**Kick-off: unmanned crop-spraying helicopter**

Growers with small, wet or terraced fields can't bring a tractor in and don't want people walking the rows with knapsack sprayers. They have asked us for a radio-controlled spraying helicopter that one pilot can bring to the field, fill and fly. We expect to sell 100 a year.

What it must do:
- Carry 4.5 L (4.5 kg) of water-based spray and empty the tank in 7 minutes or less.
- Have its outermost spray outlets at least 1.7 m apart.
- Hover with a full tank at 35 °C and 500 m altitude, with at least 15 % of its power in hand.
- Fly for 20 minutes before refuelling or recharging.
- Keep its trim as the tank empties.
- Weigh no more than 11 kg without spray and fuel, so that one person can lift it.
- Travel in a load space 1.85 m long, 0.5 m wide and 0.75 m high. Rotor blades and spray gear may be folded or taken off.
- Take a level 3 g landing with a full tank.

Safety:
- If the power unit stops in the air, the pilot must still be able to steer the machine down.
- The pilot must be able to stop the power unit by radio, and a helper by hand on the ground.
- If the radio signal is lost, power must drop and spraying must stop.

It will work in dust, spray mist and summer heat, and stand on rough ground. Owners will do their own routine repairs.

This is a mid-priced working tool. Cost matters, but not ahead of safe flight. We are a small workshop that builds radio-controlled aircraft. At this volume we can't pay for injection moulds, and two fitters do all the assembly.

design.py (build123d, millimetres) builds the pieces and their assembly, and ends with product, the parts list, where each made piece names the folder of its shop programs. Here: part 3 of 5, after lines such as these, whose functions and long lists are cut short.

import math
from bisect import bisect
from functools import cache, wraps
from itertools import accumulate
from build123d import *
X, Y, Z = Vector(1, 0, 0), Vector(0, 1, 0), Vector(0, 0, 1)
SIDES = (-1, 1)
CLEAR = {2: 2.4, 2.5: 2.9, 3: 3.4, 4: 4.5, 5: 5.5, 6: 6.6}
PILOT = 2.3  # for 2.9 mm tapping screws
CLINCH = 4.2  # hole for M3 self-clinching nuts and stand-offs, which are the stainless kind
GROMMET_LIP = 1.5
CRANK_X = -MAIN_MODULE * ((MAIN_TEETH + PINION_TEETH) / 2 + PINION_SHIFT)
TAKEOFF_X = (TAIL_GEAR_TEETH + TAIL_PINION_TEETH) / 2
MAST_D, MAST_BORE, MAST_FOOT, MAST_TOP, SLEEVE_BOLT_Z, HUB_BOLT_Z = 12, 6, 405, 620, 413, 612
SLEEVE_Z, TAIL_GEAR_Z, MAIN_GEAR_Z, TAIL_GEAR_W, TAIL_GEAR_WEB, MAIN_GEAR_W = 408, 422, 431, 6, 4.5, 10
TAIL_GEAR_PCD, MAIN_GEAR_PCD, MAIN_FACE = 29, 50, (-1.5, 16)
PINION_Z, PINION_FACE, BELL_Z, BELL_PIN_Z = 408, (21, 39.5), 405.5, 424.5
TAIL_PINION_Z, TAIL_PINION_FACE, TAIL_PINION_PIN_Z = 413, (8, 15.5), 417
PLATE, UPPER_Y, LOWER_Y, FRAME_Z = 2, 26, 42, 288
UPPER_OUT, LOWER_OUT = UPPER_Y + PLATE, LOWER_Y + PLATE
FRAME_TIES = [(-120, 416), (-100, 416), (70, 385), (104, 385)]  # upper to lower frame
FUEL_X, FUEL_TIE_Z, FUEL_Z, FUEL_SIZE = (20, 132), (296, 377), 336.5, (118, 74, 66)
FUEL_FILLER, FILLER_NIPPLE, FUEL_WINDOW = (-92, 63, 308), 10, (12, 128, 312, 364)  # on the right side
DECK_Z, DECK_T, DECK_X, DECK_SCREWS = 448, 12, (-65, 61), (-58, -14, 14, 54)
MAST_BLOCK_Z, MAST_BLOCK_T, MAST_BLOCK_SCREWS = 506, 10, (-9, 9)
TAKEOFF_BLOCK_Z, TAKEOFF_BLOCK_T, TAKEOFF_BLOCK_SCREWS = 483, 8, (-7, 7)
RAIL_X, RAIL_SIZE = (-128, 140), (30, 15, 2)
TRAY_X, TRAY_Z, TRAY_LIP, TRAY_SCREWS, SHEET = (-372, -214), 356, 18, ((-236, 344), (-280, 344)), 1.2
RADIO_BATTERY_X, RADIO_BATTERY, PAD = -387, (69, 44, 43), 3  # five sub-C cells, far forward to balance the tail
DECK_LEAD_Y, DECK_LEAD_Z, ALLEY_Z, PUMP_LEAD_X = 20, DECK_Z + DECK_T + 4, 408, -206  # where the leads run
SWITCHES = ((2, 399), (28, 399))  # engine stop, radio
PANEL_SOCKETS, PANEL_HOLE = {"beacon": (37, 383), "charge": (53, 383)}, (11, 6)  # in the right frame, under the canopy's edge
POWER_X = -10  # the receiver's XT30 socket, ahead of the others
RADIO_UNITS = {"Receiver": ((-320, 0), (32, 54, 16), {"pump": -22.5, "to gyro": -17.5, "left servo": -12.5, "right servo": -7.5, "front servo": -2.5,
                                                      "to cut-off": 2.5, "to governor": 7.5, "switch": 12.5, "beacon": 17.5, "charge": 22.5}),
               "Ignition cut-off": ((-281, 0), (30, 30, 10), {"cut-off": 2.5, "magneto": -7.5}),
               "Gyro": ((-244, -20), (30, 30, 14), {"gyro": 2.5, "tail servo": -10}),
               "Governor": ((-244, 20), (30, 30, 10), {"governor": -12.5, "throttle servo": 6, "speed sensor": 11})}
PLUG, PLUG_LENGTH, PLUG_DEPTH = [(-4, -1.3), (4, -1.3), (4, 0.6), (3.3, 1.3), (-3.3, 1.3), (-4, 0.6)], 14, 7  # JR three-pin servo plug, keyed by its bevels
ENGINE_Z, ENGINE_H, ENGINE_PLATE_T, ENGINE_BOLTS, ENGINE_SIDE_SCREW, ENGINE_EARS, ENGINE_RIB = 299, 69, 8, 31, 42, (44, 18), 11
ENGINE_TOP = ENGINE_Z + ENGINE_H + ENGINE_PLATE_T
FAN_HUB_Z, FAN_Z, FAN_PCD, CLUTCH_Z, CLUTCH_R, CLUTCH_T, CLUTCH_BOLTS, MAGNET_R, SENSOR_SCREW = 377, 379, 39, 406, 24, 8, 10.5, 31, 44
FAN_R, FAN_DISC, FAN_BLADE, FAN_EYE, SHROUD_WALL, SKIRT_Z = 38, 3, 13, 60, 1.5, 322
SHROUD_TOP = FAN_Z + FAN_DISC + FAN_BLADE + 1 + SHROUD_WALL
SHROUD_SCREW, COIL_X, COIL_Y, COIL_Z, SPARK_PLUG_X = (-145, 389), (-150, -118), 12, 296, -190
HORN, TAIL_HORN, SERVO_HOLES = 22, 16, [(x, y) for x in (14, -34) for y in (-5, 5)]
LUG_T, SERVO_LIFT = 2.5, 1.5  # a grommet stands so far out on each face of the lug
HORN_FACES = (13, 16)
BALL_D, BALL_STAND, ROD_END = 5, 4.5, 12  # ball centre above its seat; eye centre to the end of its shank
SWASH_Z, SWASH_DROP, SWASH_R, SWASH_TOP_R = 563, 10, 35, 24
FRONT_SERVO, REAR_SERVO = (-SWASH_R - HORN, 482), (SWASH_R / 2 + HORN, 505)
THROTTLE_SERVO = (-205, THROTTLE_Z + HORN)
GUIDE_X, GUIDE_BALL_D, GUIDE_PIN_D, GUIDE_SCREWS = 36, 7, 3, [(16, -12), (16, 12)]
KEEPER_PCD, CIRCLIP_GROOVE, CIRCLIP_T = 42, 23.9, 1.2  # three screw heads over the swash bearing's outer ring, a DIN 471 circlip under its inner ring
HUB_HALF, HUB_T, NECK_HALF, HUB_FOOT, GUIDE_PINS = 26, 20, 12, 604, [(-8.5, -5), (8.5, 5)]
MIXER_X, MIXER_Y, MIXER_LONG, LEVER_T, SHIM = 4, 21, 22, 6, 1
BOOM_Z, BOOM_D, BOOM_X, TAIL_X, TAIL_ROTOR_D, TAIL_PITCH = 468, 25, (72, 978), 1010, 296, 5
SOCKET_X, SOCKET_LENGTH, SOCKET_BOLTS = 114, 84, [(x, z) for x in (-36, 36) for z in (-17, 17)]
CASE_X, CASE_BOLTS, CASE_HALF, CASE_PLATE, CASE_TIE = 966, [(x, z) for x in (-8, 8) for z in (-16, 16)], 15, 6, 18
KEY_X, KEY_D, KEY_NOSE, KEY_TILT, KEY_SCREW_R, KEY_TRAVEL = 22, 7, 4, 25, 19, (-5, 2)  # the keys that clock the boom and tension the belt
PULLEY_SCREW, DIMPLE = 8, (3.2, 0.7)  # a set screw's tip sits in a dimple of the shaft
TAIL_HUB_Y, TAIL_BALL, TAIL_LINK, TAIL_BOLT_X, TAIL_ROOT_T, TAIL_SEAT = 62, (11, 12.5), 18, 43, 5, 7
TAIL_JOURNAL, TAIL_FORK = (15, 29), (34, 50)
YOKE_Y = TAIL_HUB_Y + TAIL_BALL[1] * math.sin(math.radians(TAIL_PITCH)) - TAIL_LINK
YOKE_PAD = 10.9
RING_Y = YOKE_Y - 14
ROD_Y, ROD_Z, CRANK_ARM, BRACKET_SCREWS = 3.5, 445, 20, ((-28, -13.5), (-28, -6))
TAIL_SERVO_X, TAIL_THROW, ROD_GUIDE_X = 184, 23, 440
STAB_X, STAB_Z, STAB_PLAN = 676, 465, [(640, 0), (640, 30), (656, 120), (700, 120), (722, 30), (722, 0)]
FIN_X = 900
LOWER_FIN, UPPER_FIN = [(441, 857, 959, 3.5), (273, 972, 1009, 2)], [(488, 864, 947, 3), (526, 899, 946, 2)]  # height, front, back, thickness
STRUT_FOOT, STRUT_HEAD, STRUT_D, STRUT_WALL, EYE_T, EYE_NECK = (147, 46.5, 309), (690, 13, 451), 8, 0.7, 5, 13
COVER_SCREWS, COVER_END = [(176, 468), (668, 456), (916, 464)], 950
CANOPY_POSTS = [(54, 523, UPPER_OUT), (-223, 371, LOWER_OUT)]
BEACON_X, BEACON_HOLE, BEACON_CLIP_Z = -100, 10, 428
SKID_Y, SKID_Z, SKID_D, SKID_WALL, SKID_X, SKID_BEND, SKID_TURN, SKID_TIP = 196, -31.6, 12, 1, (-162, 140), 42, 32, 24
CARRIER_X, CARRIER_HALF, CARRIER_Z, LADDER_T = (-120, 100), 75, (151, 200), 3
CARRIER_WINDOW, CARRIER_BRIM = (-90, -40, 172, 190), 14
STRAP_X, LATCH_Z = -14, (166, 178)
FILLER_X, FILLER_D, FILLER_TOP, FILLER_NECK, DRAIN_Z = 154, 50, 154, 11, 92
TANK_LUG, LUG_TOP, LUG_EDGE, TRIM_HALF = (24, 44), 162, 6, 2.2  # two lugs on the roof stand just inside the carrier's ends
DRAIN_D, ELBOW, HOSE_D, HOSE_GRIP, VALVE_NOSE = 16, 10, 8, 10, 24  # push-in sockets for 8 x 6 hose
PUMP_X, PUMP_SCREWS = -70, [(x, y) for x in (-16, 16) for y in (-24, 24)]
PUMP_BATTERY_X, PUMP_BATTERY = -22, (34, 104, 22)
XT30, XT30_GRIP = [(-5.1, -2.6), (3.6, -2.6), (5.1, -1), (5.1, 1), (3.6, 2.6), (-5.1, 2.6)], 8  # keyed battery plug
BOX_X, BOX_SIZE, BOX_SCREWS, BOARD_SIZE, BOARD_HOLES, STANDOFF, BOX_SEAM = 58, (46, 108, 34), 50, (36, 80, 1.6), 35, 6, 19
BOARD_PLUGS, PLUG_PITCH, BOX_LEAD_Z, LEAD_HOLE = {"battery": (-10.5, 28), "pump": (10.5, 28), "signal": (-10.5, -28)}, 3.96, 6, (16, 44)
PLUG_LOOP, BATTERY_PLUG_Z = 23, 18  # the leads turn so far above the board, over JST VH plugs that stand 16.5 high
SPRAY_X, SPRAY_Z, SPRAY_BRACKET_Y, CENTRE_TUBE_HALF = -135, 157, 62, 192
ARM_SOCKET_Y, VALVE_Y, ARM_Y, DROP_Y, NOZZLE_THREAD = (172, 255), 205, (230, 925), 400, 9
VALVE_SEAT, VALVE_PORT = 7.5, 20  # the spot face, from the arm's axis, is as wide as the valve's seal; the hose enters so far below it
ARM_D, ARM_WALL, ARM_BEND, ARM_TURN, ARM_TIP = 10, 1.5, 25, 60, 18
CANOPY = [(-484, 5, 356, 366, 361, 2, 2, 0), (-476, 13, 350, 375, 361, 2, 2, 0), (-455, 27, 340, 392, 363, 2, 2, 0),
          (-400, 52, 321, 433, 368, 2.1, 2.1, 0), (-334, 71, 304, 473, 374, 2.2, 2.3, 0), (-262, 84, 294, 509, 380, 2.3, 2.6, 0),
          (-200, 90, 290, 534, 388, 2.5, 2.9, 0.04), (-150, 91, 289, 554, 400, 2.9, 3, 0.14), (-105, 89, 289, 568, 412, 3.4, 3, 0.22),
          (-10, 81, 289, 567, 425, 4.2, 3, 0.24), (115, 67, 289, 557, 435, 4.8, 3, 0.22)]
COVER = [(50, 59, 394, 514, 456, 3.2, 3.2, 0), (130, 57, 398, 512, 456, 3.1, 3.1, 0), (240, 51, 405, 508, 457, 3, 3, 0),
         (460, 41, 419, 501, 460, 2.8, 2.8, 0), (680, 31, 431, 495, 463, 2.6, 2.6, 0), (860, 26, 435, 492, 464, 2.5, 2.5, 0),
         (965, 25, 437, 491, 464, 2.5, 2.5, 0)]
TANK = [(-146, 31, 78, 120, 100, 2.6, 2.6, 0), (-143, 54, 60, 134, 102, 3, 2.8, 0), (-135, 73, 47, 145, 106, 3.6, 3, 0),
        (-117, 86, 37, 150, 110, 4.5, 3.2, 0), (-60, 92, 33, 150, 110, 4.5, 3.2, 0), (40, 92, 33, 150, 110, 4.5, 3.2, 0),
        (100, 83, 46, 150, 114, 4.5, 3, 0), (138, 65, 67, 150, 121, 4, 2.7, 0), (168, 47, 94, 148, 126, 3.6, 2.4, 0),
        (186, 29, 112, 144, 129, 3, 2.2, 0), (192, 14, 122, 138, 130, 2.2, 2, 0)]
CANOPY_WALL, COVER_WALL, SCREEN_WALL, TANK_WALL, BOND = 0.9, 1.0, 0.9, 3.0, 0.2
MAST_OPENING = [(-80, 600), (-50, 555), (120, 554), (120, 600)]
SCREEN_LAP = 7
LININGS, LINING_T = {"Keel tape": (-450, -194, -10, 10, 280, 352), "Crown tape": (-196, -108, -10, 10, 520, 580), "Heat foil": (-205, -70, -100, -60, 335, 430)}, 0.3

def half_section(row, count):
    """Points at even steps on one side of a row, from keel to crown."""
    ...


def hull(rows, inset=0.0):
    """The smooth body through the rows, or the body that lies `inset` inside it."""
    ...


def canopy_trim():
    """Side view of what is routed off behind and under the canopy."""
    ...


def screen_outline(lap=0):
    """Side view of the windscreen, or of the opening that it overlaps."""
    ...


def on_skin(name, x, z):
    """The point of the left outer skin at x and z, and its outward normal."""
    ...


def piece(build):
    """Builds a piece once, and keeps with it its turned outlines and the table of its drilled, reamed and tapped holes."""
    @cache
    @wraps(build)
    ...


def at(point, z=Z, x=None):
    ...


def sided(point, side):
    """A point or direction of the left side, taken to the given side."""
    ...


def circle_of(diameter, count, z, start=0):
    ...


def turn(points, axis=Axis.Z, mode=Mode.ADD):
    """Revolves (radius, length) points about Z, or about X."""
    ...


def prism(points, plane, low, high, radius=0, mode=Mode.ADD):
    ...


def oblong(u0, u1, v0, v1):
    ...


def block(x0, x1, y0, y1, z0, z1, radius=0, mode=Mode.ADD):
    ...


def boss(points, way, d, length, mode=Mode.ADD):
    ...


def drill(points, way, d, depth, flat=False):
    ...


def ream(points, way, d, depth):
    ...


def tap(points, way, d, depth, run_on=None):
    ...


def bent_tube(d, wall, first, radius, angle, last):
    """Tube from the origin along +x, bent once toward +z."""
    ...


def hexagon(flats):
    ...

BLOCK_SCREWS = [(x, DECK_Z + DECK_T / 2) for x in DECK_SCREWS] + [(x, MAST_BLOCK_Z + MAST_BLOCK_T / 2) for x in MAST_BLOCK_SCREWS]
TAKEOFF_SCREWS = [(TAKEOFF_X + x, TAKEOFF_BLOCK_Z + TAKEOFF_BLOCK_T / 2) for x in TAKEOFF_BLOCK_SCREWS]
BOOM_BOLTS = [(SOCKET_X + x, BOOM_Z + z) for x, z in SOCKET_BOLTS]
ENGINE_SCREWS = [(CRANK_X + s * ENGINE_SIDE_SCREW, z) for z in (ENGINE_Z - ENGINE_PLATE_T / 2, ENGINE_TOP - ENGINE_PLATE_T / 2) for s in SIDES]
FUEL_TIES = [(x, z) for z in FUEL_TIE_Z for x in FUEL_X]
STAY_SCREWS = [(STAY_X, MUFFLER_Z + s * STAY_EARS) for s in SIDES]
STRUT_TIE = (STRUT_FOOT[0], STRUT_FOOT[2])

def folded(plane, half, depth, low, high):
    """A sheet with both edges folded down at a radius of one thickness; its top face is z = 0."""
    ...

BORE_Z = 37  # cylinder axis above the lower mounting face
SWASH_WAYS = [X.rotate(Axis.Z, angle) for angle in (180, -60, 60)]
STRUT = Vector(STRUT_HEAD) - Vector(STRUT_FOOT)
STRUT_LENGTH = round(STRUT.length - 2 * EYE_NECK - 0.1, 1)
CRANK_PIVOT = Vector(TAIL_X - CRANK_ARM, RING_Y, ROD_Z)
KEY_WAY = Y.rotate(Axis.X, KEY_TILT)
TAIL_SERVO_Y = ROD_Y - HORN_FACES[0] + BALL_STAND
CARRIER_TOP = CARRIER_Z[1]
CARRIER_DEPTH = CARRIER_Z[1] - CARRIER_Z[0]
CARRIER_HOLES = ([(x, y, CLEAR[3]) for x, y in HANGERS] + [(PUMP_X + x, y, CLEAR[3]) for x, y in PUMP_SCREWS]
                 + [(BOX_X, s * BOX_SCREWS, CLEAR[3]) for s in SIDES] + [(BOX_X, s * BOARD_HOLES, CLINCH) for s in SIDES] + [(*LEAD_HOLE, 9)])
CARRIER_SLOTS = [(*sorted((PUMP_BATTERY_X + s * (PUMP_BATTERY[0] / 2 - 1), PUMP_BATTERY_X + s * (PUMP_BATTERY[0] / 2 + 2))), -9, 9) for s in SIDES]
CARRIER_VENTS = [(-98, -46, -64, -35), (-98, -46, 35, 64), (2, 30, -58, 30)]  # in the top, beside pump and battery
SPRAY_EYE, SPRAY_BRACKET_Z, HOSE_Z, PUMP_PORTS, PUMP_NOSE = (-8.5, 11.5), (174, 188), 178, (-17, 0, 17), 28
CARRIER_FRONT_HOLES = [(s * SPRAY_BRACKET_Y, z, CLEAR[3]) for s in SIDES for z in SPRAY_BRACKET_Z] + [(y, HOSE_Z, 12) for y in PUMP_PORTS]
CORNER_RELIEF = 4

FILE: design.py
@piece
def make_carrier():
    x0, x1 = CARRIER_X
    with BuildPart() as p:
        folded(Plane.YZ, CARRIER_HALF, CARRIER_DEPTH, x0 + CORNER_RELIEF, x1 - CORNER_RELIEF)
        folded(Plane.XZ.shift_origin(((x0 + x1) / 2, 0, 0)), (x1 - x0) / 2, CARRIER_DEPTH, CORNER_RELIEF - CARRIER_HALF, CARRIER_HALF - CORNER_RELIEF)
        block(x1 - SHEET, x1, -CARRIER_HALF, CARRIER_HALF, -CARRIER_DEPTH, CARRIER_BRIM - CARRIER_DEPTH, mode=Mode.SUBTRACT)
        with BuildSketch(Plane.XZ):
            with Locations((x1 + CARRIER_BRIM, CARRIER_BRIM - CARRIER_DEPTH)):
                RectangleRounded(2 * (CARRIER_BRIM + SHEET), 2 * CARRIER_BRIM, 2 * SHEET)
                RectangleRounded(2 * CARRIER_BRIM, 2 * (CARRIER_BRIM - SHEET), SHEET, mode=Mode.SUBTRACT)
                Rectangle(2 * CARRIER_BRIM, 2 * CARRIER_BRIM, align=Align.MAX, mode=Mode.INTERSECT)
        extrude(amount=CARRIER_HALF - CORNER_RELIEF, both=True)
        for vent in CARRIER_VENTS:
            block(*vent, -SHEET, 0, 6, Mode.SUBTRACT)
        for x, y, d in CARRIER_HOLES:
            boss([(x, y, 0)], -Z, d, SHEET, Mode.SUBTRACT)
        for slot in CARRIER_SLOTS:
            block(*slot, -SHEET, 0, 1, Mode.SUBTRACT)
        for y, z, d in CARRIER_FRONT_HOLES:
            boss([(x0, y, z - CARRIER_TOP)], X, d, SHEET, Mode.SUBTRACT)
        a, b, low, high = CARRIER_WINDOW
        prism(oblong(a, b, low - CARRIER_TOP, high - CARRIER_TOP), Plane.XZ, -CARRIER_HALF, CARRIER_HALF, 3, Mode.SUBTRACT)
        boss([(STRAP_X, -CARRIER_HALF, z - CARRIER_TOP) for z in LATCH_Z], Y, CLINCH, 2 * CARRIER_HALF, Mode.SUBTRACT)
    return p.part


@piece
def make_edge_trim():
    with BuildPart() as p:
        prism(oblong(-TRIM_HALF, TRIM_HALF, -1.4, 6), Plane.XZ, -35, 35, 1)
        prism(oblong(-SHEET / 2, SHEET / 2, 0, 6), Plane.XZ, -35, 35, mode=Mode.SUBTRACT)
    return p.part


@cache
def tank_body(inset):
    with BuildPart() as p:
        add(hull(TANK, inset))
        boss([(FILLER_X, 0, 130)], Z, FILLER_D - 2 * inset, FILLER_TOP - 130 - inset)
        if inset:
            neck = p.faces().filter_by(GeomType.CYLINDER)[0]
            fillet(neck.edges().filter_by(GeomType.BSPLINE), inset)
        with BuildPart(mode=Mode.PRIVATE) as lug:
            x, y = (size / 2 - inset for size in TANK_LUG)
            block(-x, x, -y, y, 135, LUG_TOP - inset, LUG_EDGE + 2 - inset)
            fillet(lug.edges().group_by(Axis.Z)[-1], LUG_EDGE - inset)
        with Locations(*[(end - s * (wall + 0.8 + TANK_LUG[0] / 2), 0) for end, s, wall in zip(CARRIER_X, SIDES, (SHEET / 2 + TRIM_HALF, SHEET))]):
            add(lug.part)
        if inset:
            fillet(p.edges(Select.NEW), inset)
    return p.part


@piece
def make_spray_tank():
    outside, room = tank_body(0), tank_body(TANK_WALL)
    with BuildPart() as p:
        add(outside)
        add(room, mode=Mode.SUBTRACT)
        drill([(FILLER_X, 0, FILLER_TOP)], -Z, 40, TANK_WALL + 2, flat=True)
        drill([(TANK[0][0], 0, DRAIN_Z)], X, DRAIN_D, TANK_WALL + 2)
    return p.part


@piece
def make_filler_neck():
    with BuildPart() as p:
        turn([(18, -3), (19.95, -3), (19.95, 0), (FILLER_D / 2, 0), (FILLER_D / 2, FILLER_NECK), (21, FILLER_NECK), (21, 4), (18, 2)])
    return p.part


@piece
def make_filler_cap():
    r = FILLER_D / 2
    with BuildPart() as p:
        turn([(r, -10), (r + 11, -10), (r + 11, -6), (r + 2, 1.5), (8, 3), (6, 6), (0.6, 6), (0.6, 0), (r, 0)])
        boss(circle_of(FILLER_D + 25, 16, -10), Z, 5, 12, Mode.SUBTRACT)
    return p.part


@piece
def make_tank_grommet():
    """Top-hat grommet: a flange outside, and a low bead inside that the outlet's stem spreads."""
    g, r = TANK_WALL / 2, DRAIN_D / 2
    with BuildPart() as p:
        turn([(5.7, -g - GROMMET_LIP), (r - 0.3, -g - GROMMET_LIP), (r + 0.6, -g), (r, -g), (r, g), (9.5, g), (9.5, g + GROMMET_LIP), (5.7, g + GROMMET_LIP)])
    return p.part


def hose_sockets(mouths, way):
    boss(mouths, way, HOSE_D + 0.1, HOSE_GRIP, Mode.SUBTRACT)


@piece
def make_tank_outlet():
    """Its stem squeezes the grommet by 13 %, and its barb catches behind it."""
    lip, back = GROMMET_LIP, -TANK_WALL - GROMMET_LIP
    with BuildPart() as p:
        turn([(0, -20), (2.9, -20), (3.3, -17), (3.1, -17), (3.1, -10), (5, -10), (6.6, back - 1), (6.6, back), (6, back), (6, lip),
              (10, lip), (10, lip + 2), (6.5, lip + 2), (6.5, ELBOW + 7), (0, ELBOW + 7)])
        boss([(0, 0, ELBOW)], X, 12, 12 + HOSE_GRIP)
        boss([(0, 0, -20)], Z, 4.5, ELBOW + 23, Mode.SUBTRACT)
        boss([(0, 0, ELBOW)], X, 5, 12, Mode.SUBTRACT)
        hose_sockets([(12 + HOSE_GRIP, 0, ELBOW)], -X)
    return p.part


@piece
def make_pick_up():
    """Hose from the outlet down to a weighted strainer, whose mouths face the tank's floor."""
    bend, slope, drop = 40, 50, DRAIN_Z - TANK[4][2] - TANK_WALL - 6.5
    straight = (drop - 2 * bend * (1 - math.cos(math.radians(slope)))) / math.sin(math.radians(slope))
    with BuildPart() as p:
        with BuildLine(Plane.XZ) as path:
            Line((0, 0), (12, 0))
            down = JernArc((12, 0), (1, 0), bend, -slope)
            fall = PolarLine(down @ 1, straight, -slope)
            level = JernArc(fall @ 1, fall % 1, bend, slope)
        with BuildSketch(Plane.YZ):
            Circle(HOSE_D / 2)
            Circle(3, mode=Mode.SUBTRACT)
        sweep(path=path.wire())
        end = Vector((level @ 1).X, 0, -drop)
        boss([end], X, 11, 26)
        boss([end], X, 6, 24, Mode.SUBTRACT)
        boss([end + X * x for x in (6, 12, 18)], -Z, 4.5, 6, Mode.SUBTRACT)
    return p.part


@piece
def make_tank_strap():
    """Band round the tank's belly, with a toggle latch at each end."""
    belly = [q for q in half_section(TANK[4], 36) if q.Z < 142]
    rims = []
    for gap in (0.05, 1.05):
        rim = [(0, belly[0].Z - gap)]
        for a, q, b in zip(belly, belly[1:], belly[2:]):
            out = (b - a).cross(X).normalized() * gap
            rim.append((q.Y + out.Y, q.Z + out.Z))
        rims.append(rim)
    with BuildPart() as p:
        with BuildSketch(Plane.YZ):
            with BuildLine():
                for rim in rims:
                    Spline(*[(-y, z) for y, z in rim[:0:-1]], *rim)
                for s in SIDES:
                    Polyline(*[(s * y, z) for y, z in (rims[0][-1], (CARRIER_HALF + 3, 160), (CARRIER_HALF + 4, 160), rims[1][-1])])
            make_face()
        extrude(amount=4, both=True)
        for s in SIDES:
            block(-7, 7, *sorted((s * CARRIER_HALF, s * (CARRIER_HALF + 2))), 156, 183)
            block(-6, 6, *sorted((s * CARRIER_HALF, s * (CARRIER_HALF + 7))), 154, 162)
        boss([(0, -90, z) for z in LATCH_Z], Y, CLEAR[3], 180, Mode.SUBTRACT)
    return p.part


PUMP_AXIS, PUMP_MOTOR = HOSE_Z - CARRIER_TOP + SHEET, 50


@piece
def make_pump():
    with BuildPart() as p:
        block(-21, 21, -29, 29, -6, 0, 4)
        prism(oblong(-22, 22, PUMP_AXIS - 19, -1), Plane.YZ, -12, 6, 5)
        boss([(0, 0, PUMP_AXIS)], X, 32, PUMP_MOTOR)
        ports = [(-PUMP_NOSE, y, PUMP_AXIS) for y in PUMP_PORTS]
        boss(ports, X, 12, 17)
        hose_sockets(ports, X)
        boss(ports, X, 5, 25, Mode.SUBTRACT)
        boss([(-5, PUMP_PORTS[0], PUMP_AXIS)], Y, 3.5, 2 * PUMP_PORTS[-1], Mode.SUBTRACT)
        boss([(x, y, 0) for x, y in PUMP_SCREWS], -Z, 3, 6, Mode.SUBTRACT)
    return p.part


@piece
def make_pump_battery():
    x, y, high = PUMP_BATTERY[0] / 2, PUMP_BATTERY[1] / 2, PUMP_BATTERY[2]
    with BuildPart() as p:
        block(-x, x, -y, y, 0, high, 3)
        prism([(u, v + BATTERY_PLUG_Z - PAD) for u, v in XT30], Plane.XZ, -y, 6 - y, mode=Mode.SUBTRACT)
    return p.part


@piece
def make_battery_plug():
    with BuildPart() as p:
        prism(XT30, Plane.XZ, -XT30_GRIP, 6)
    return p.part


def box_walls(high, hole_d, top=0):
    """Walls of the controller box or its lid, with a screw boss at each end."""
    x, y = BOX_SIZE[0] / 2, BOX_SIZE[1] / 2
    block(-x, x, -y, y, 0, high, 6)
    block(-x + 2, x - 2, -y + 2, y - 2, 0, high - top, 4, Mode.SUBTRACT)
    for d, mode in ((7, Mode.ADD), (hole_d, Mode.SUBTRACT)):
        boss([(0, s * BOX_SCREWS, 0) for s in SIDES], Z, d, high, mode)


@piece
def make_controller_box():
    """The leads leave through slit grommets in notches of the rim, so the box goes on after they are plugged in."""
    with BuildPart() as p:
        box_walls(BOX_SEAM, PILOT)
        for u, v in BOARD_PLUGS.values():
            boss([(u, v, BOX_LEAD_Z)], Y * v, 9, BOX_SIZE[1] / 2, Mode.SUBTRACT)
            block(u - 4, u + 4, *sorted((v, 3 * v)), 0, BOX_LEAD_Z, mode=Mode.SUBTRACT)
    return p.part


@piece
def make_box_lid():
    with BuildPart() as p:
        box_walls(BOX_SIZE[2] - BOX_SEAM, 3.2, 2)
        fillet(p.faces().sort_by(Axis.Z)[-1].outer_wire().edges(), 1)
        chamfer(p.faces().sort_by(Axis.Z)[0].outer_wire().edges(), 0.6)
    return p.part


@piece
def make_pump_board():
    x, y, t = BOARD_SIZE
    with BuildPart() as p:
        block(-x / 2, x / 2, -y / 2, y / 2, 0, t)
        boss([(0, s * BOARD_HOLES, 0) for s in SIDES], Z, 3.2, t, Mode.SUBTRACT)
    return p.part


@piece
def make_spray_bracket():
    back, (low, high) = CARRIER_X[0] - SPRAY_X, SPRAY_EYE
    with BuildPart() as p:
        prism([(-10, low), (back, low), (back, 36), (back - 4, 36), (back - 4, high), (-10, high)], Plane.XZ, -7, 7, 1.5)
        boss([(0, -7, 0)], Y, SKID_D + 0.2, 14, Mode.SUBTRACT)
        boss([(back, 0, z - SPRAY_Z) for z in SPRAY_BRACKET_Z], -X, CLEAR[3], 4, Mode.SUBTRACT)
        boss([(0, 0, low)], Z, CLEAR[3], high - low, Mode.SUBTRACT)
    return p.part


SOCKET_BOLT_Y = ARM_SOCKET_Y[0] + 10

@piece
def make_centre_tube():
    r = SKID_D / 2
    with BuildPart() as p:
        turn(oblong(r - 1.5, r, -CENTRE_TUBE_HALF, CENTRE_TUBE_HALF), Axis.X)
        drill([(s * y, 0, r) for s in SIDES for y in (SPRAY_BRACKET_Y, SOCKET_BOLT_Y)], -Z, 3.2, 2 * r + 1)
    return p.part


@piece
def make_arm_socket():
    y0, y1 = ARM_SOCKET_Y
    with BuildPart() as p:
        turn([(6.05, y0), (9, y0), (10, y0 + 1), (10, VALVE_Y + 14), (7.5, VALVE_Y + 22), (7.5, y1 - 0.5), (7, y1), (5.05, y1), (5.05, ARM_Y[0]),
              (0, ARM_Y[0]), (0, CENTRE_TUBE_HALF), (6.05, CENTRE_TUBE_HALF)])
        drill([(0, 0, y1)], -Z, 6, y1 - VALVE_Y + 3)
        drill([(10, 0, VALVE_Y)], -X, 14, 10 - VALVE_SEAT, flat=True)
        tap([(10, 0, VALVE_Y)], -X, 8, 9.5, 1.6)
        drill([(10, 0, SOCKET_BOLT_Y)], -X, 3.2, 21)
    return p.part


@piece
def make_check_valve():
    with BuildPart() as p:
        turn([(2.5, -5), (4, -5), (4, 0), (6.5, 0), (6.5, 8), (10, 11), (10, 36), (7, 46), (0, 46), (0, 24), (2.5, 24)])
        boss([(4, 0, VALVE_PORT)], X, 12, VALVE_NOSE - 4)
        hose_sockets([(VALVE_NOSE, 0, VALVE_PORT)], -X)
        boss([(0, 0, VALVE_PORT)], X, 4.6, 20, Mode.SUBTRACT)
    return p.part


ARM_STRAIGHT = ARM_Y[1] - ARM_Y[0]
ARM_END_WAY = X.rotate(Axis.Y, -ARM_TURN)
ARM_END = Vector(ARM_STRAIGHT + ARM_BEND * ARM_END_WAY.Z, 0, ARM_BEND * (1 - ARM_END_WAY.X)) + ARM_END_WAY * ARM_TIP


@piece
def make_spray_arm():
    with BuildPart() as p:
        bent_tube(ARM_D, ARM_WALL, ARM_STRAIGHT, ARM_BEND, ARM_TURN, ARM_TIP)
        boss([ARM_END], -ARM_END_WAY, 8, NOZZLE_THREAD, Mode.SUBTRACT)
        drill([(DROP_Y - ARM_Y[0], 0, ARM_D / 2)], -Z, 3, 3)
    return p.part


DROP = 28


@piece
def make_drop():
    with BuildPart() as p:
        turn([(0, -7), (6, -7), (7, -6), (7, 7), (5.5, 10), (5.5, DROP), (0, DROP)])
        ream([(7, 0, 0)], -X, ARM_D + 0.1, 15)
        drill([(0, 0, DROP)], -Z, 4, DROP - 2)
        tap([(0, 0, DROP)], -Z, 8, 8)
    return p.part


@piece
def make_nozzle(orifice):
    """M8 x 1 male thread, 13 across flats."""
    with BuildPart() as p:
        turn([(0, -6), (4, -6), (4, 0), (6, 0), (6, 11), (3, 15), (0, 15)])
        prism(hexagon(13), Plane.XY, 3, 9)
        boss([(0, 0, -6)], Z, 5, 17, Mode.SUBTRACT)
        if orifice:
            boss([(0, 0, 0)], Z, orifice, 15, Mode.SUBTRACT)
    return p.part


def post_length(k):
    x, z, frame = CANOPY_POSTS[k]
    return round(-on_skin("canopy", x, z)[0].Y - CANOPY_WALL / 2 - GROMMET_HALF - frame, 1)


GROMMET_HALF, SEAM, ROUTER_R = 4, 0.09, 10.5
COVER_FRONT = [(20, 368), (106, 368), (58, 425), (96, 537), (20, 537)]
COVER_KEEL = (40, 132, 370, 402)
COVER_STRUT_NOTCH = [(505, 408), (664, 451), (664, 408)]
STAB_SLOT = (STAB_PLAN[0][0] - 3, STAB_PLAN[-1][0] + 3, STAB_Z - 2.6, STAB_Z + 2.6)
FIN_SLOTS = [(LOWER_FIN[0][1] + 13, 429), (UPPER_FIN[0][1] + 13, 498)]  # centres of their round front ends
FIN_SLOT_D, FIN_SLOT_HALF, COVER_NOTCH_R, STAB_SLOT_R, POST_STUD = 32, 2.6, 6.5, 2.2, 8


@piece
def make_canopy_post(k):
    length = post_length(k)
    with BuildPart() as p:
        turn([(0, -POST_STUD), (1.5, -POST_STUD), (2, 0.5 - POST_STUD), (2, 0), (4, 0), (4, length - 0.3), (3.7, length), (0, length)])
        tap([(0, 0, length)], -Z, 3, 9)
    return p.part


@piece
def make_left_canopy():
    trim, opening = canopy_trim(), screen_outline(SCREEN_LAP)
    with BuildPart() as p:
        add(hull(CANOPY))
        add(hull(CANOPY, CANOPY_WALL), mode=Mode.SUBTRACT)
        block(-500, 130, -100, -SEAM, 270, 590, mode=Mode.INTERSECT)
        extrude(trim, 120, both=True, mode=Mode.SUBTRACT)
        extrude(opening, 120, both=True, mode=Mode.SUBTRACT)
        prism(MAST_OPENING, Plane.XZ, -10, 100, ROUTER_R, Mode.SUBTRACT)
        drill([on_skin("canopy", x, z)[0] - Y * 1.5 for x, z, _ in CANOPY_POSTS], Y, 7, 5)
        drill([(BEACON_X, 0, CANOPY[8][3] + 1)], -Z, BEACON_HOLE, 4, flat=True)
    return p.part


@piece
def make_right_canopy():
    return mirror(make_left_canopy(), Plane.XZ)


@piece
def make_lining(name):
    trim, opening = canopy_trim(), screen_outline()
    with BuildPart() as p:
        add(hull(CANOPY, CANOPY_WALL + BOND / 2))
        add(hull(CANOPY, CANOPY_WALL + BOND / 2 + LINING_T), mode=Mode.SUBTRACT)
        block(*LININGS[name], mode=Mode.INTERSECT)
        extrude(trim, 120, both=True, mode=Mode.SUBTRACT)
        extrude(opening, 120, both=True, mode=Mode.SUBTRACT)
    return p.part


def beacon_clip():
    point, normal = (sided(v, 1) for v in on_skin("canopy", BEACON_X, BEACON_CLIP_Z))
    return at(point - normal * (CANOPY_WALL + BOND / 2), -normal, Z - normal * normal.Z)


@piece
def make_windscreen():
    shape = screen_outline()
    with BuildPart() as p:
        add(hull(CANOPY, -BOND - SCREEN_WALL))
        add(hull(CANOPY, -BOND), mode=Mode.SUBTRACT)
        extrude(shape, 120, both=True, mode=Mode.INTERSECT)
    return p.part


@piece
def make_beacon():
    with BuildPart() as p:
        turn([(0, 0), (9, 0), (9, 7), (7.5, 12), (4, 15), (0, 16)])
    return p.part


@piece
def make_left_boom_cover():
    with BuildPart() as p:
        add(hull(COVER))
        add(hull(COVER, COVER_WALL), mode=Mode.SUBTRACT)
        block(55, COVER_END, -100, -SEAM, 370, 530, mode=Mode.INTERSECT)
        prism(COVER_FRONT, Plane.XZ, -10, 100, mode=Mode.SUBTRACT)
        prism(oblong(*COVER_KEEL), Plane.XZ, -10, 100, COVER_NOTCH_R, Mode.SUBTRACT)
        prism(COVER_STRUT_NOTCH, Plane.XZ, -10, 100, COVER_NOTCH_R, Mode.SUBTRACT)
        prism(oblong(*STAB_SLOT), Plane.XZ, -10, 100, STAB_SLOT_R, Mode.SUBTRACT)
        with BuildSketch(Plane.XZ):
            with Locations(*[(x + 50, z) for x, z in FIN_SLOTS]):
                SlotCenterToCenter(100, FIN_SLOT_D)
        extrude(amount=FIN_SLOT_HALF, both=True, mode=Mode.SUBTRACT)
        for screw in COVER_SCREWS:
            point, normal = on_skin("cover", *screw)
            drill([point + normal * 0.5], -normal, CLEAR[3], 3)
    return p.part


@piece
def make_right_boom_cover():
    return mirror(make_left_boom_cover(), Plane.XZ)


# ---------------------------------------------------------------- where each copy lies, in the order of assembly
AT, BODIES, JOINS, JOINTS, LOOPS, WHERE = {}, {"frame": []}, [], [], [], {}
HAND = {-1: "left", 1: "right"}


def fit(name, *places, body="frame"):
    """Places copies of a piece on a body, and gives their names."""
    known = AT.setdefault(name, [])
    names = [f"{name}-{len(known) + k + 1}" for k in range(len(places))]
    known += places
    WHERE.update(zip(names, places))
    BODIES.setdefault(body, []).extend(names)
    return names


def put(copies, way=None, travel=40):
    return [{"put": list(copies), **({"from": tuple(Vector(way).normalized()), "travel": travel} if way is not None else {})}]


def group(name, steps, way=None, travel=40, path=None):
    return [{"group": name, "steps": steps}] + ([{"put": ["@" + name], "path": [tuple(move) for move in path]}] if path else put(["@" + name], way, travel))


def axially(copies, travel=30):
    """Steps that bring each copy in along its own z axis."""
    ways = {}
    for name in copies:
        ways.setdefault(tuple(round(v, 5) + 0.0 for v in Plane(WHERE[name]).z_dir), []).append(name)
    return [step for way, names in ways.items() for step in put(names, way, travel)]


def fasten(name, *places, body="frame"):
    length = float(name.rpartition("x")[2]) if "x" in name.split()[-1] else 5
    return axially(fit(name, *places, body=body), length + 4)


def join(kind, copies, *others):
    JOINS.extend([a, b, kind] for a in copies for names in others for b in names)
    return copies


def bearing(size, place, way, housing, outer_body, inner_body, shaft=(), travel=25):
    outer = join("press", fit(f"Bearing {size} outer", place, body=outer_body), housing)
    return put(outer + join("press", fit(f"Bearing {size} inner", place, body=inner_body), shaft), way, travel)


def joint(name, kind, on, moves, point, axis, span=None, **more):
    JOINTS.append({"name": name, "type": kind, "on": on, "moves": moves, "at": tuple(point), "axis": tuple(axis), **({"range": span} if span else {}), **more})


def both_sides(points, y):
    return [at((x, side * y, z), side * Y) for side in SIDES for x, z in points]


def point_of(place, *point):
    return (place * Pos(*point)).position


def servo(kind, name, place, horn, span):
    plane = Plane(place)
    joint(name, "hinge", "frame", name + " horn", plane.origin, plane.z_dir, span)
    SERVOS[name] = fit(f"{kind} case", place) + fit(f"{kind} output", at(plane.origin, plane.z_dir, horn), body=name + " horn")
    return SERVOS[name]


def nut_plates(frame, *servos):
    return axially(join("glue", fit("Nut plate", *[place * at((x, 0, -PLATE - SERVO_LIFT), -Z, X) for place in servos for x, _ in SERVO_HOLES[::2]]), frame), 10)


def cable_clips(on, *places):
    return axially(join("glue", fit("Cable clip", *places), on), 10)


def servo_screws(place, name="Flanged screw M2.5x12"):
    return fasten(name, *[place * Pos(x, y, LUG_T + SERVO_LIFT) for x, y in SERVO_HOLES])


def ball_screws(*ends):
    return [step for body, point, out in ends for step in fasten("Cap screw M2x12", at(point + out * 3, out), body=body)]


def rod_end(end, toward, link):
    """A rod end whose ball sits on `end` = (body, centre, direction away from its seat)."""
    body, point, out = end
    way = (toward - point).normalized()
    return fit("Rod end", at(point, out - way * out.dot(way), way), body=link) + fit("Rod end ball", at(point, out), body=body)


def pushrod(name, length, a, b):
    """Steps that build a rod with a rod end at each tip; it hangs on the first ball and closes its loop on the second."""
    way = (b[1] - a[1]).normalized()
    joint(name, "ball", a[0], name, a[1], way)
    LOOPS.append({"between": [name, b[0]], "at": tuple(b[1]), "type": "ball"})
    rod = fit(f"Rod M2.5x{length}", at((a[1] + b[1]) / 2 + way * length / 2, way), body=name)
    return put(rod) + put(rod_end(a, b[1], name), -way, 10) + put(rod_end(b, a[1], name), way, 10)


def lever_bearings(place, housing, body, carrier):
    out = Plane(place).z_dir
    return bearing("F683", place * at((0, 0, 3), -Z), -out, housing, body, carrier, travel=6) + bearing("F683", place * Pos(0, 0, 3), out, housing, body, carrier, travel=6)


def shimmed_screw(name, screw, place, body):
    """A pivot screw that brings its shim with it; `place` is the face that the shim bears on."""
    out = Plane(place).z_dir
    return group(f"{name} screw", put(fit(screw, place * Pos(0, 0, SHIM), body=body)) + put(fit("Pivot shim", place, body=body), -out, 16), out, 16)


def pivoted(name, steps, place, carrier):
    """The lever and both shims are threaded on the screw, and go on as one; `place` is the lever's inner face."""
    out = Plane(place).z_dir
    steps = steps + shimmed_screw(name, "Button screw M3x12", place * Pos(0, 0, LEVER_T), carrier)
    return group(name, steps + put(fit("Pivot shim", place * Pos(0, 0, -SHIM), body=carrier), -out, 10), out, 30)


SERVOS = {}
REAR_PLACES = {side: at((REAR_SERVO[0], side * (UPPER_OUT + SERVO_LIFT), REAR_SERVO[1]), side * Y, -X) for side in SIDES}
joint("mast", "hinge", "frame", "rotor", (0, 0, DECK_Z), -Z)
joint("clutch bell", "hinge", "frame", "bell", (CRANK_X, 0, DECK_Z), Z)
joint("crankshaft", "hinge", "frame", "crank", (CRANK_X, 0, ENGINE_Z + BORE_Z), Z)
joint("tail drive", "hinge", "frame", "takeoff", (TAKEOFF_X, 0, DECK_Z), Z)
joint("tail shaft", "hinge", "frame", "tail rotor", (TAIL_X, 0, BOOM_Z), Y)


def upper_frame_steps():
    frames = fit("Upper frame", at((0, UPPER_OUT, 0), -Y, X), at((0, -UPPER_Y, 0), -Y, X))
    front = at((FRONT_SERVO[0], UPPER_Y - SERVO_LIFT, FRONT_SERVO[1]), -Y, X)
    deck, upper = fit("Gear deck", Pos(0, 0, DECK_Z)), fit("Mast block", Pos(0, 0, MAST_BLOCK_Z))
    steps = put(frames[:1]) + nut_plates(frames[:1], front, REAR_PLACES[1]) + put(servo("Swash servo", "front servo", front, X, [-27, 27]), -Y) + servo_screws(front)
    steps += group("gear deck", put(deck) + [s for z in (5, 0) for s in bearing("688", Pos(CRANK_X, 0, DECK_Z + z), -Z, deck, "frame", "bell")]
                   + bearing("6901", Pos(0, 0, DECK_Z), -Z, deck, "frame", "rotor") + bearing("685", Pos(TAKEOFF_X, 0, DECK_Z), -Z, deck, "frame", "takeoff")
                   + cable_clips(deck, *[Pos(-6, s * DECK_LEAD_Y, DECK_Z + DECK_T) for s in SIDES]), -Y)
    steps += group("mast block", put(upper) + bearing("6901", Pos(0, 0, MAST_BLOCK_Z + 4), Z, upper, "frame", "rotor"), -Y)
    left = put(frames[1:]) + nut_plates(frames[1:], REAR_PLACES[-1]) + cable_clips(frames[1:], *[at((x, -UPPER_OUT, DECK_LEAD_Z), -Y, X) for x in (-70, 66)])
    return steps + group("left upper frame", left, -Y) + fasten("Button screw M3x8", *both_sides(BLOCK_SCREWS, UPPER_OUT))


def cross_bolt(z):
    """The plain shank lies in both shear planes."""
    return fasten("Mast bolt M4x28", at((0, -HUB_T / 2, z), -Y), body="rotor") + fasten("Lock nut M4", at((0, HUB_T / 2, z), Y, X), body="rotor")


def pulley_steps(place, body):
    stack = (("Long pulley spacer", -CASE_HALF), ("Pulley", 0), ("Short pulley spacer", 11))
    steps = [step for name, z in stack for step in axially(fit(name, place * Pos(0, 0, z), body=body), 95)]
    return steps + fasten("Set screw M3x5", place * at((6.5, 0, PULLEY_SCREW), X), body=body)


def gear_steps():
    sleeve, hub = fit("Drive sleeve", Pos(0, 0, SLEEVE_Z), body="rotor"), fit("Gear hub", Pos(0, 0, MAIN_GEAR_Z), body="rotor")
    wheel = (put(sleeve) + group("freewheel", put(hub) + bearing("CSK15", Pos(0, 0, MAIN_GEAR_Z + 2), Z, hub, "rotor", "rotor", sleeve), Z)
             + put(fit("Main gear", Pos(0, 0, MAIN_GEAR_Z), body="rotor"), -Z)
             + fasten("Button screw M3x10", *[at(q, -Z) for q in circle_of(MAIN_GEAR_PCD, 4, MAIN_GEAR_Z + 4)], body="rotor"))
    stack = (wheel + put(fit("Tail gear", Pos(0, 0, TAIL_GEAR_Z), body="rotor"), -Z)
             + fasten("Button screw M3x8", *[at(q, -Z) for q in circle_of(TAIL_GEAR_PCD, 4, TAIL_GEAR_Z, 45)], body="rotor"))
    collar = MAST_BLOCK_Z + MAST_BLOCK_T
    steps = group("gear stack", stack, -Z, 90) + put(fit("Mast", Pos(0, 0, MAST_FOOT), body="rotor"), Z, 140) + cross_bolt(SLEEVE_BOLT_Z)
    steps += put(fit("Mast collar", Pos(0, 0, collar), body="rotor"), Z, 115) + fasten("Set screw M4x5", at((0, -MAST_D / 2 - 5, collar + 5), -Y), body="rotor")
    pinion, bell = fit("Pinion", at((CRANK_X, 0, PINION_Z), Z, Y), body="bell"), fit("Clutch bell", Pos(CRANK_X, 0, BELL_Z), body="bell")
    steps += group("clutch bell", put(bell) + put(join("glue", fit("Clutch liner", Pos(CRANK_X, 0, CLUTCH_Z), body="bell"), bell), -Z) + put(pinion, Z)
                   + put(join("press", fit("Pin 3x14", at((CRANK_X, -7, BELL_PIN_Z), Y), body="bell"), pinion, bell), Y), -Z, 90)
    steps += put(fit("Washer M4", Pos(CRANK_X, 0, DECK_Z + 10), body="bell"), Z, 70) + fasten("Button screw M4x8", Pos(CRANK_X, 0, DECK_Z + 10.8), body="bell")
    shaft, small = (fit(name, Pos(TAKEOFF_X, 0, TAIL_PINION_Z), body="takeoff") for name in ("Takeoff shaft", "Tail pinion"))
    steps += group("takeoff shaft", put(shaft) + put(small, -Z) + put(join("press", fit("Pin 2x12", at((TAKEOFF_X, -6, TAIL_PINION_PIN_Z), Y), body="takeoff"), small), Y), -Z, 120)
    return steps + pulley_steps(at((TAKEOFF_X, 0, BOOM_Z), Z, X), "takeoff")


def engine_steps():
    base, low = Pos(CRANK_X, 0, 0), ENGINE_Z - ENGINE_PLATE_T
    corners = [(a * ENGINE_BOLTS, b * ENGINE_BOLTS) for a in SIDES for b in SIDES]
    ears = [(a * ENGINE_EARS[0], b * ENGINE_EARS[1]) for a in SIDES for b in SIDES]
    steps = put(fit("Engine", base * Pos(0, 0, ENGINE_Z)) + fit("Crankshaft", base * Pos(0, 0, ENGINE_Z), body="crank"))
    steps += put(fit("Lower engine plate", base * Pos(0, 0, low)), -Z) + put(fit("Engine plate", base * Pos(0, 0, ENGINE_Z + ENGINE_H)), Z)
    steps += fasten("Cap screw M5x16", *[base * at((x, y, z), way) for z, way in ((low, -Z), (ENGINE_TOP, Z)) for x, y in corners])
    steps += put(fit("Recoil starter", base * Pos(0, 0, low)), -Z) + fasten("Button screw M3x8", *[base * at((x, y, low - 2), -Z) for x, y in ears])
    steps += put(fit("Hall sensor", base * Pos(0, 0, ENGINE_TOP)), Z) + fasten("Button screw M3x8", base * Pos(SENSOR_SCREW, 0, ENGINE_TOP + 2))
    steps += put(fit("Fan hub", base * Pos(0, 0, FAN_HUB_Z), body="crank"), Z) + fasten("Cap screw M6x12", base * Pos(0, 0, FAN_HUB_Z + 18), body="crank")
    steps += fasten("Set screw M4x10", base * at((0, 14.5, FAN_HUB_Z + 10), Y), body="crank")
    fan = fit("Fan", base * Pos(0, 0, FAN_Z), body="crank")
    steps += group("fan", put(fan) + put(join("glue", fit("Magnet", *[base * Pos(q) for q in circle_of(2 * MAGNET_R, 2, FAN_Z)], body="crank"), fan), -Z), Z)
    steps += fasten("Button screw M3x8", *[base * Pos(q) for q in circle_of(FAN_PCD, 4, FAN_Z + FAN_DISC, 45)], body="crank")
    steps += put(fit("Fan shroud", base * Pos(0, 0, ENGINE_TOP)), Z, 90) + fasten("Cap screw M3x30", base * Pos(*ears[2], SHROUD_TOP))
    clutch = fit("Clutch", base * Pos(0, 0, CLUTCH_Z), body="crank")
    steps += group("clutch", put(clutch) + bearing("685", base * Pos(0, 0, PINION_Z), -Z, clutch, "crank", "bell"), Z)
    steps += fasten("Button screw M4x16", *[base * Pos(q) for q in circle_of(2 * CLUTCH_BOLTS, 2, CLUTCH_Z + CLUTCH_T)], body="crank")
    return group("engine", steps, -Z, 60)  # the pinion's nose centres the engine, which settles in the play of the frames' holes before their screws are tightened


PLUGS = {lead: Vector(x, y + v, TRAY_Z + PAD + size[2] - PLUG_DEPTH + PLUG_LENGTH) for (x, y), size, sockets in RADIO_UNITS.values() for lead, v in sockets.items()}
POWER_PLUG = Vector(RADIO_UNITS["Receiver"][0][0] + POWER_X, 0, TRAY_Z + PAD + RADIO_UNITS["Receiver"][1][2])
BEACON_PLUG = Vector(PANEL_SOCKETS["beacon"][0], LOWER_OUT + 1.5 - PLUG_DEPTH + PLUG_LENGTH, PANEL_SOCKETS["beacon"][1])
THROTTLE_PLACE = at((THROTTLE_SERVO[0], LOWER_OUT + SERVO_LIFT, THROTTLE_SERVO[1]), Y, X)


def canopy_posts(k):
    x, z, frame = CANOPY_POSTS[k]
    posts = fit(("Rear canopy post", "Front canopy post")[k], *both_sides([(x, z)], frame))
    return axially(posts) + fasten("Lock nut M4", *[at((x, s * (frame - PLATE), z), -s * Y, X) for s in SIDES])


def lower_frame_steps():
    fuel = put(fit("Fuel tank", Pos(sum(FUEL_X) / 2, 0, FUEL_Z)))
    for x, way in zip(FUEL_X, (X, -X)):
        fuel += put(fit("Fuel tank support", at((x, 0, FUEL_Z), Z, way)), -way)
    fuel += put(fit("Lower tie", *[at((x, -LOWER_Y, z), Y) for x, z in FUEL_TIES]), Y, 95)
    tray = fit("Radio tray", Pos(0, 0, TRAY_Z))
    radio = put(tray)
    for name, pad, (x, y) in [("Flight battery", "Flight battery pad", (RADIO_BATTERY_X, 0))] + [(n, "Receiver pad" if n == "Receiver" else "Gyro pad", u[0]) for n, u in RADIO_UNITS.items()]:
        unit = fit(name, Pos(x, y, TRAY_Z + PAD))
        radio += put(join("glue", fit(pad, Pos(x, y, TRAY_Z)), tray, unit), Z) + put(unit, Z)
    for name, (_, _, sockets) in RADIO_UNITS.items():
        radio += put(join("press", fit("Servo plug", *[Pos(PLUGS[lead]) for lead in sockets]), [f"{name}-1"]), Z, 12)
    radio += put(join("press", fit("Battery plug", at(POWER_PLUG, X, Y)), ["Receiver-1"]), Z, 12)
    radio += [{"put": join("tie", fit("Flight battery strap", at((RADIO_BATTERY_X, 0, TRAY_Z - SHEET), Z, Y)), ["Flight battery-1"]), "in_place": "wound"}]
    frames = fit("Right lower frame", at((0, LOWER_OUT, 0), -Y, X)) + fit("Lower frame", at((0, -LOWER_Y, 0), -Y, X))
    right = put(frames[:1]) + put(fit("Switch", *[at((x, LOWER_Y, z), Y, X) for x, z in SWITCHES]), -Y)
    right += put(fit("Switch nut", *[at((x, LOWER_OUT, z), Y) for x, z in SWITCHES]), Y, 20)
    right += axially(join("glue", fit("Panel socket", *[at((x, LOWER_OUT, z), Y, X) for x, z in PANEL_SOCKETS.values()]), frames[:1]))
    right += nut_plates(frames[:1], THROTTLE_PLACE) + cable_clips(frames[:1], *[at((x, LOWER_Y, ALLEY_Z + 0.8), -Y, X) for x in (-170, -80, -32)])
    left = put(frames[1:]) + axially(join("press", fit("Clinch nut", *[at((x, -LOWER_Y, z), Y) for x, z in STAY_SCREWS]), frames[1:]), 10)
    left += cable_clips(frames[1:], at((PUMP_LEAD_X, -LOWER_Y, 386), Y, Z))
    steps = put(fit("Upper tie", *[at((x, -UPPER_Y, z), Y) for x, z in FRAME_TIES[:2]]), -X, 80) + put(fit("Upper tie", *[at((x, -UPPER_Y, z), Y) for x, z in FRAME_TIES[2:]]), -Z)
    steps += axially(fit("Frame spacer", *both_sides(FRAME_TIES, UPPER_OUT))) + group("right frame", right, Y) + group("fuel tank", fuel, -Z, 110)
    steps += put(fit("Lower tie", at((STRUT_TIE[0], -LOWER_Y, STRUT_TIE[1]), Y)), X) + group("left frame", left, -Y)
    steps += fasten("Cap screw M3x25", *both_sides(FRAME_TIES, LOWER_OUT)) + fasten("Button screw M4x10", *both_sides(ENGINE_SCREWS[2:], LOWER_OUT))
    steps += fasten("Button screw M3x8", *both_sides(FUEL_TIES[2:], LOWER_OUT)) + fasten("Tapping screw 2.9x9.5", *both_sides([SHROUD_SCREW], LOWER_OUT))
    steps += put(fit("Left rail", Pos(0, -LOWER_OUT, FRAME_Z)), -Y) + put(fit("Right rail", Pos(0, LOWER_OUT, FRAME_Z)), Y)
    rail = LOWER_OUT + RAIL_SIZE[2]
    steps += fasten("Button screw M4x12", *both_sides(ENGINE_SCREWS[:2], rail)) + fasten("Button screw M3x12", *both_sides(FUEL_TIES[:2], rail))
    steps += put(fit("Fuel filler", Pos(FUEL_FILLER)), Y) + fasten("Button screw M3x8", at((*FUEL_FILLER[:2], FRAME_Z), -Z))
    steps += canopy_posts(1) + group("radio tray", radio, -X, 100) + fasten("Button screw M3x8", *both_sides(TRAY_SCREWS, LOWER_OUT))
    steps += fasten("Lock nut M3", *[at((x, s * (LOWER_Y - SHEET), z), -s * Y) for s in SIDES for x, z in TRAY_SCREWS])
    return steps + put(servo("Throttle servo", "throttle servo", THROTTLE_PLACE, -Z, [-25, 28]), Y) + servo_screws(THROTTLE_PLACE)


def tail_rotor_steps():
    """Slider, hub and grips, built aside and slid onto the tail shaft, then the links."""
    shaft = at((TAIL_X, 0, BOOM_Z), Y, X)
    joint("tail slider", "slide", "frame", "pitch ring", (TAIL_X, RING_Y, BOOM_Z), Y)
    joint("tail sleeve", "hinge", "pitch ring", "pitch sleeve", (TAIL_X, RING_Y, BOOM_Z), Y)
    ring, sleeve = fit("Pitch ring", at((TAIL_X, RING_Y, BOOM_Z), Y, -Z), body="pitch ring"), fit("Pitch sleeve", shaft * Pos(0, 0, RING_Y - 4), body="pitch sleeve")
    slider = put(ring) + put(join("press", fit("Pin 3x16", at((TAIL_X, RING_Y, BOOM_Z - 9), -Z), body="pitch ring"), ring), -Z)
    slider += bearing("688", shaft * Pos(0, 0, RING_Y - 2.5), Y, ring, "pitch ring", "pitch sleeve") + put(sleeve, -Y)
    slider += put(fit("Slider spacer", shaft * Pos(0, 0, RING_Y + 2.5), body="pitch sleeve"), Y) + put(fit("Pitch yoke", Pos(TAIL_X, YOKE_Y, BOOM_Z), body="pitch sleeve"), Y)
    centre = Pos(TAIL_X, TAIL_HUB_Y, BOOM_Z)
    rotor, links = put(fit("Tail hub", centre * at((0, 0, 0), X, Z), body="tail rotor")), []
    for k, way in ((1, X), (2, -X)):
        body, link, half = f"tail grip {k}", f"tail link {k}", centre * Rot(0, 180 * (k - 1), 0)
        place = half * Rot(-TAIL_PITCH, 0, 0)
        joint(f"tail pitch {k}", "hinge", "tail rotor", body, centre.position, -way)
        grip = fit("Tail grip", place, body=body)
        seat, tip = (place * at((x, 0, 0), X) for x in TAIL_JOURNAL)
        inside = put(grip) + bearing("MR105", seat, way, grip, body, "tail rotor", travel=40)
        for name, z, on in (("ring", 4, body), ("race", 4.5, body), ("washer", 7.5, "tail rotor"), ("shim", 8.5, "tail rotor")):
            inside += put(fit(f"Tail thrust {name}", seat * Pos(0, 0, z), body=on), way)
        rotor += group(body, inside + bearing("685", tip * Pos(0, 0, -5), way, grip, body, "tail rotor", travel=40), way)
        rotor += put(fit("Tail hub washer", tip, body="tail rotor"), way) + axially(fit("Cap screw M3x8", tip * Pos(0, 0, SHIM), body="tail rotor"), 35)
        ball, out, up = point_of(place, TAIL_BALL[0], 0, TAIL_BALL[1]), Plane(place).z_dir, Plane(half).z_dir
        joint(link, "hinge", "pitch sleeve", link, ball - Y * TAIL_LINK, up)
        LOOPS.append({"between": [link, body], "at": tuple(ball), "type": "ball"})
        links += put(fit("Tail link", at(ball, up, -Y), body=link) + fit("Tail link ball", at(ball, out), body=body), up, 20) + ball_screws((body, ball, out))
        links += axially(fit("Shoulder screw M2", half * Pos(TAIL_BALL[0], YOKE_Y - TAIL_HUB_Y, YOKE_PAD), body="pitch sleeve"), 12)
    return group("pitch slider", slider, Y, 60) + group("tail rotor", rotor, Y) + fasten("Set screw M3x5", centre * Pos(0, 0, 6.5), body="tail rotor") + links


def case_bolts(bolts, y):
    return [at((CASE_X + x, y, BOOM_Z + z), Y * y, Z) for x, z in bolts]


def tail_plate(side):
    place = at((TAIL_X, side * CASE_HALF, BOOM_Z), side * Y, X)
    plate = fit("Tail plate", place)
    return group(f"{HAND[side]} tail plate", put(plate) + bearing("685", place, -side * Y, plate, "frame", "tail rotor"), side * Y, 70)

def tail_steps():
    boom = fit("Boom", Pos(BOOM_X[0], 0, BOOM_Z))
    servo_place = at((TAIL_SERVO_X, TAIL_SERVO_Y, ROD_Z - TAIL_HORN), Y, -X)
    steps = put(boom) + put(join("clamp", fit("Tail servo mount", Pos(TAIL_SERVO_X, 0, BOOM_Z)), boom), -X, 170)
    steps += put(join("clamp", fit("Rod guide", Pos(ROD_GUIDE_X, 0, BOOM_Z)), boom), X, 560)
    steps += put(join("clamp", fit("Stabiliser", Pos(STAB_X, 0, BOOM_Z)), boom), X, 360) + put(join("clamp", fit("Fin", Pos(FIN_X, 0, BOOM_Z)), boom), X, 140)
    steps += fasten("Tapping screw 2.9x13", *[at((x, -4, BOOM_Z + 18.5), -Y) for x in (TAIL_SERVO_X - 9, TAIL_SERVO_X + 29, ROD_GUIDE_X, STAB_X + 4)], at((FIN_X - 14, -18.5, BOOM_Z - 4), -Z))
    steps += put(servo("Tail servo", "tail servo", servo_place, Z, [-TAIL_THROW, TAIL_THROW]), Y) + servo_screws(servo_place, "Servo screw 2.2x12")
    front, rear = ("tail servo horn", Vector(TAIL_SERVO_X, ROD_Y, ROD_Z), -Y), ("bell crank", Vector(CRANK_PIVOT.X, ROD_Y, ROD_Z), -Y)
    joint("tail rod", "ball", front[0], "tail rod", front[1], X)
    joint("bell crank", "hinge", "frame", "bell crank", CRANK_PIVOT, Z)
    LOOPS.append({"between": ["tail rod", "bell crank"], "at": tuple(rear[1]), "type": "ball"})
    LOOPS.append({"between": ["bell crank", "pitch ring"], "at": (TAIL_X, RING_Y, ROD_Z), "axis": tuple(Z), "type": "slot", "along": tuple(X)})
    steps += put(fit("Tail rod", at(front[1] + X * 6, X), body="tail rod"), X, 830) + put(rod_end(front, rear[1], "tail rod"), -X, 130)
    steps += put(rod_end(rear, front[1], "tail rod"), X) + ball_screws(front)
    shaft, halves = at((TAIL_X, 0, BOOM_Z), Y, X), [at((SOCKET_X, 0, BOOM_Z), side * Z, X) for side in SIDES]
    for side, half in zip(SIDES, halves):
        steps += put(join("clamp", fit("Tail clamp", at((CASE_X, 0, BOOM_Z), side * Z, X)) + fit("Boom socket", half), boom), side * Y)
        steps += axially(fit("Boom key", half * at((KEY_X, 0, 0), KEY_WAY, X)))
        steps += fasten("Cap screw M3x35", half * at(KEY_WAY * KEY_SCREW_R + X * SOCKET_LENGTH / 2, X))
    steps += fasten("Cap screw M3x35", *case_bolts(CASE_BOLTS[:2], -CASE_HALF)) + fasten("Lock nut M3", *case_bolts(CASE_BOLTS[:2], CASE_HALF))
    steps = group("tail", steps, X, 110) + tail_plate(-1) + fasten("Cap screw M3x50", *case_bolts(CASE_BOLTS[2:], -CASE_HALF - CASE_PLATE))
    steps += put(fit("Tail shaft", shaft * Pos(0, 0, -CASE_HALF - CASE_PLATE), body="tail rotor"), Y)
    steps += pulley_steps(at((TAIL_X, 0, BOOM_Z), Y, Z), "tail rotor")
    # The endless belt is drawn through the boom on a hook, its upper strand from the tail pulley to the left of the front one,
    # and laid over the free ends of both shafts; only then do the takeoff block and the right tail plate close them
    steps += [{"put": fit("Belt", Pos(TAKEOFF_X, 0, BOOM_Z)), "in_place": "threaded"}]
    place = Pos(TAKEOFF_X, 0, TAKEOFF_BLOCK_Z)
    takeoff = fit("Takeoff block", place)
    steps += group("takeoff block", put(takeoff) + bearing("685", place, -Z, takeoff, "frame", "takeoff"), Z, 70)
    steps += fasten("Button screw M3x8", *both_sides(TAKEOFF_SCREWS, UPPER_OUT)) + canopy_posts(0)
    steps += put(fit("Tail tie", shaft * Pos(CASE_TIE, 0, -CASE_HALF)), Y) + tail_plate(1) + fasten("Lock nut M3", *case_bolts(CASE_BOLTS[2:], CASE_HALF + CASE_PLATE))
    steps += fasten("Button screw M3x12", *both_sides([(TAIL_X + CASE_TIE, BOOM_Z)], CASE_HALF + CASE_PLATE))
    steps += put(fit("Crank bracket", Pos(TAIL_X, 0, BOOM_Z)), Y) + fasten("Cap screw M2.5x20", *[at((TAIL_X + x, CASE_HALF + CASE_PLATE + 14, BOOM_Z + z), Y) for x, z in BRACKET_SCREWS])
    steps += tail_rotor_steps()
    crank, pivot = fit("Bell crank", Pos(CRANK_PIVOT), body="bell crank"), at(CRANK_PIVOT + Z * LEVER_T / 2, -Z)
    steps += pivoted("bell crank", put(crank) + lever_bearings(pivot, crank, "bell crank", "frame"), pivot, "frame") + ball_screws(rear)
    # The keys' screws tension the belt before these four bolts are tightened
    steps += fasten("Cap screw M3x65", *[at((x, -UPPER_OUT, z), -Y) for x, z in BOOM_BOLTS]) + fasten("Lock nut M3", *[at((x, UPPER_OUT, z), Y) for x, z in BOOM_BOLTS])
    for side in SIDES:
        foot, head = (Vector(x, side * y, z) for x, y, z in (STRUT_FOOT, STRUT_HEAD))
        way, flat = (head - foot).normalized(), Vector(STRUT.X, 0, STRUT.Z)
        tube = fit("Strut", at((foot + head) / 2 - way * STRUT_LENGTH / 2, way.cross(Y), way))
        eyes = join("glue", fit("Strut eye", at(foot, side * Y, flat), at(head, -side * Y, -flat)), tube)
        steps += group(f"{HAND[side]} strut", put(tube) + put(eyes[:1], -way) + put(eyes[1:], way), side * Y, 130)
    x, y, z = STRUT_HEAD
    steps += fasten("Cap screw M3x14", *both_sides([STRUT_TIE], LOWER_OUT + EYE_T))
    return steps + fasten("Cap screw M3x40", at((x, -y - EYE_T / 2, z), -Y)) + fasten("Lock nut M3", at((x, y + EYE_T / 2, z), Y))


def swash_steps():
    centre = Vector(0, 0, SWASH_Z)
    joint("collective", "slide", "rotor", "swash ball", centre, Z)
    joint("cyclic", "ball", "swash ball", "turning ring", centre, Z)
    joint("swash bearing", "hinge", "turning ring", "still ring", centre - Z * SWASH_DROP, Z)
    follower = (GUIDE_X, 0, SWASH_Z - SWASH_DROP)
    joint("guide pin", "slide", "still ring", "guide ball", follower, X)
    LOOPS.append({"between": ["frame", "guide ball"], "at": follower, "axis": tuple(X), "type": "slot", "along": tuple(Z)})
    inner, outer = fit("Swash turning ring", Pos(centre), body="turning ring"), fit("Swash still ring", Pos(centre - Z * 6), body="still ring")
    plate = put(outer) + put(join("press", fit("Guide pin", at((21, 0, SWASH_Z - SWASH_DROP), X), body="still ring"), outer), X)
    plate += put(fit("Guide ball", at(follower, X), body="guide ball"), X)
    plate += bearing("6805", Pos(centre - Z * 13), Z, outer, "still ring", "turning ring", inner)
    plate += fasten("Flanged screw M3x6", *[Pos(q) for q in circle_of(KEEPER_PCD, 3, SWASH_Z - 6, 30)], body="still ring") + put(inner, Z)
    plate += put(join("snap", fit("Swash circlip", Pos(centre - Z * (13 + CIRCLIP_T)), body="turning ring"), inner), -Z, 10)
    plate += put(join("press", fit("Swash race", Pos(centre), body="turning ring"), inner) + fit("Swash ball", Pos(centre), body="swash ball"), Z)
    top = MAST_BLOCK_Z + MAST_BLOCK_T
    steps = put(fit("Swash guide", Pos(0, 0, top)), Z, 110) + fasten("Button screw M3x8", *[Pos(x, y, top + 4) for x, y in GUIDE_SCREWS]) + group("swashplate", plate, Z, 90)
    balls = [("still ring", centre + way * SWASH_R - Z * SWASH_DROP, way) for way in SWASH_WAYS]
    horn = ("front servo horn", Vector(-SWASH_R, UPPER_Y - SERVO_LIFT - HORN_FACES[1] - BALL_STAND, FRONT_SERVO[1]), -Y)
    steps += group("front link", pushrod("front link", 60, horn, balls[0]), path=[(-1, -1, 0), (0, 0, 150)]) + ball_screws(horn, balls[0])
    for side, name, ball in zip(SIDES, ("left", "right"), balls[1:]):
        place = REAR_PLACES[side]
        unit = servo("Swash servo", f"{name} servo", place, -X, [-27, 27])
        horn = (f"{name} servo horn", Vector(SWASH_R / 2, side * (UPPER_OUT + SERVO_LIFT + HORN_FACES[0] - BALL_STAND), REAR_SERVO[1]), -side * Y)
        steps += group(f"{name} servo", put(unit) + group(f"{name} link", pushrod(f"{name} link", 35, horn, ball), -side * Y, 50) + ball_screws(horn), side * Y)
        steps += servo_screws(place) + ball_screws(ball)
    return steps
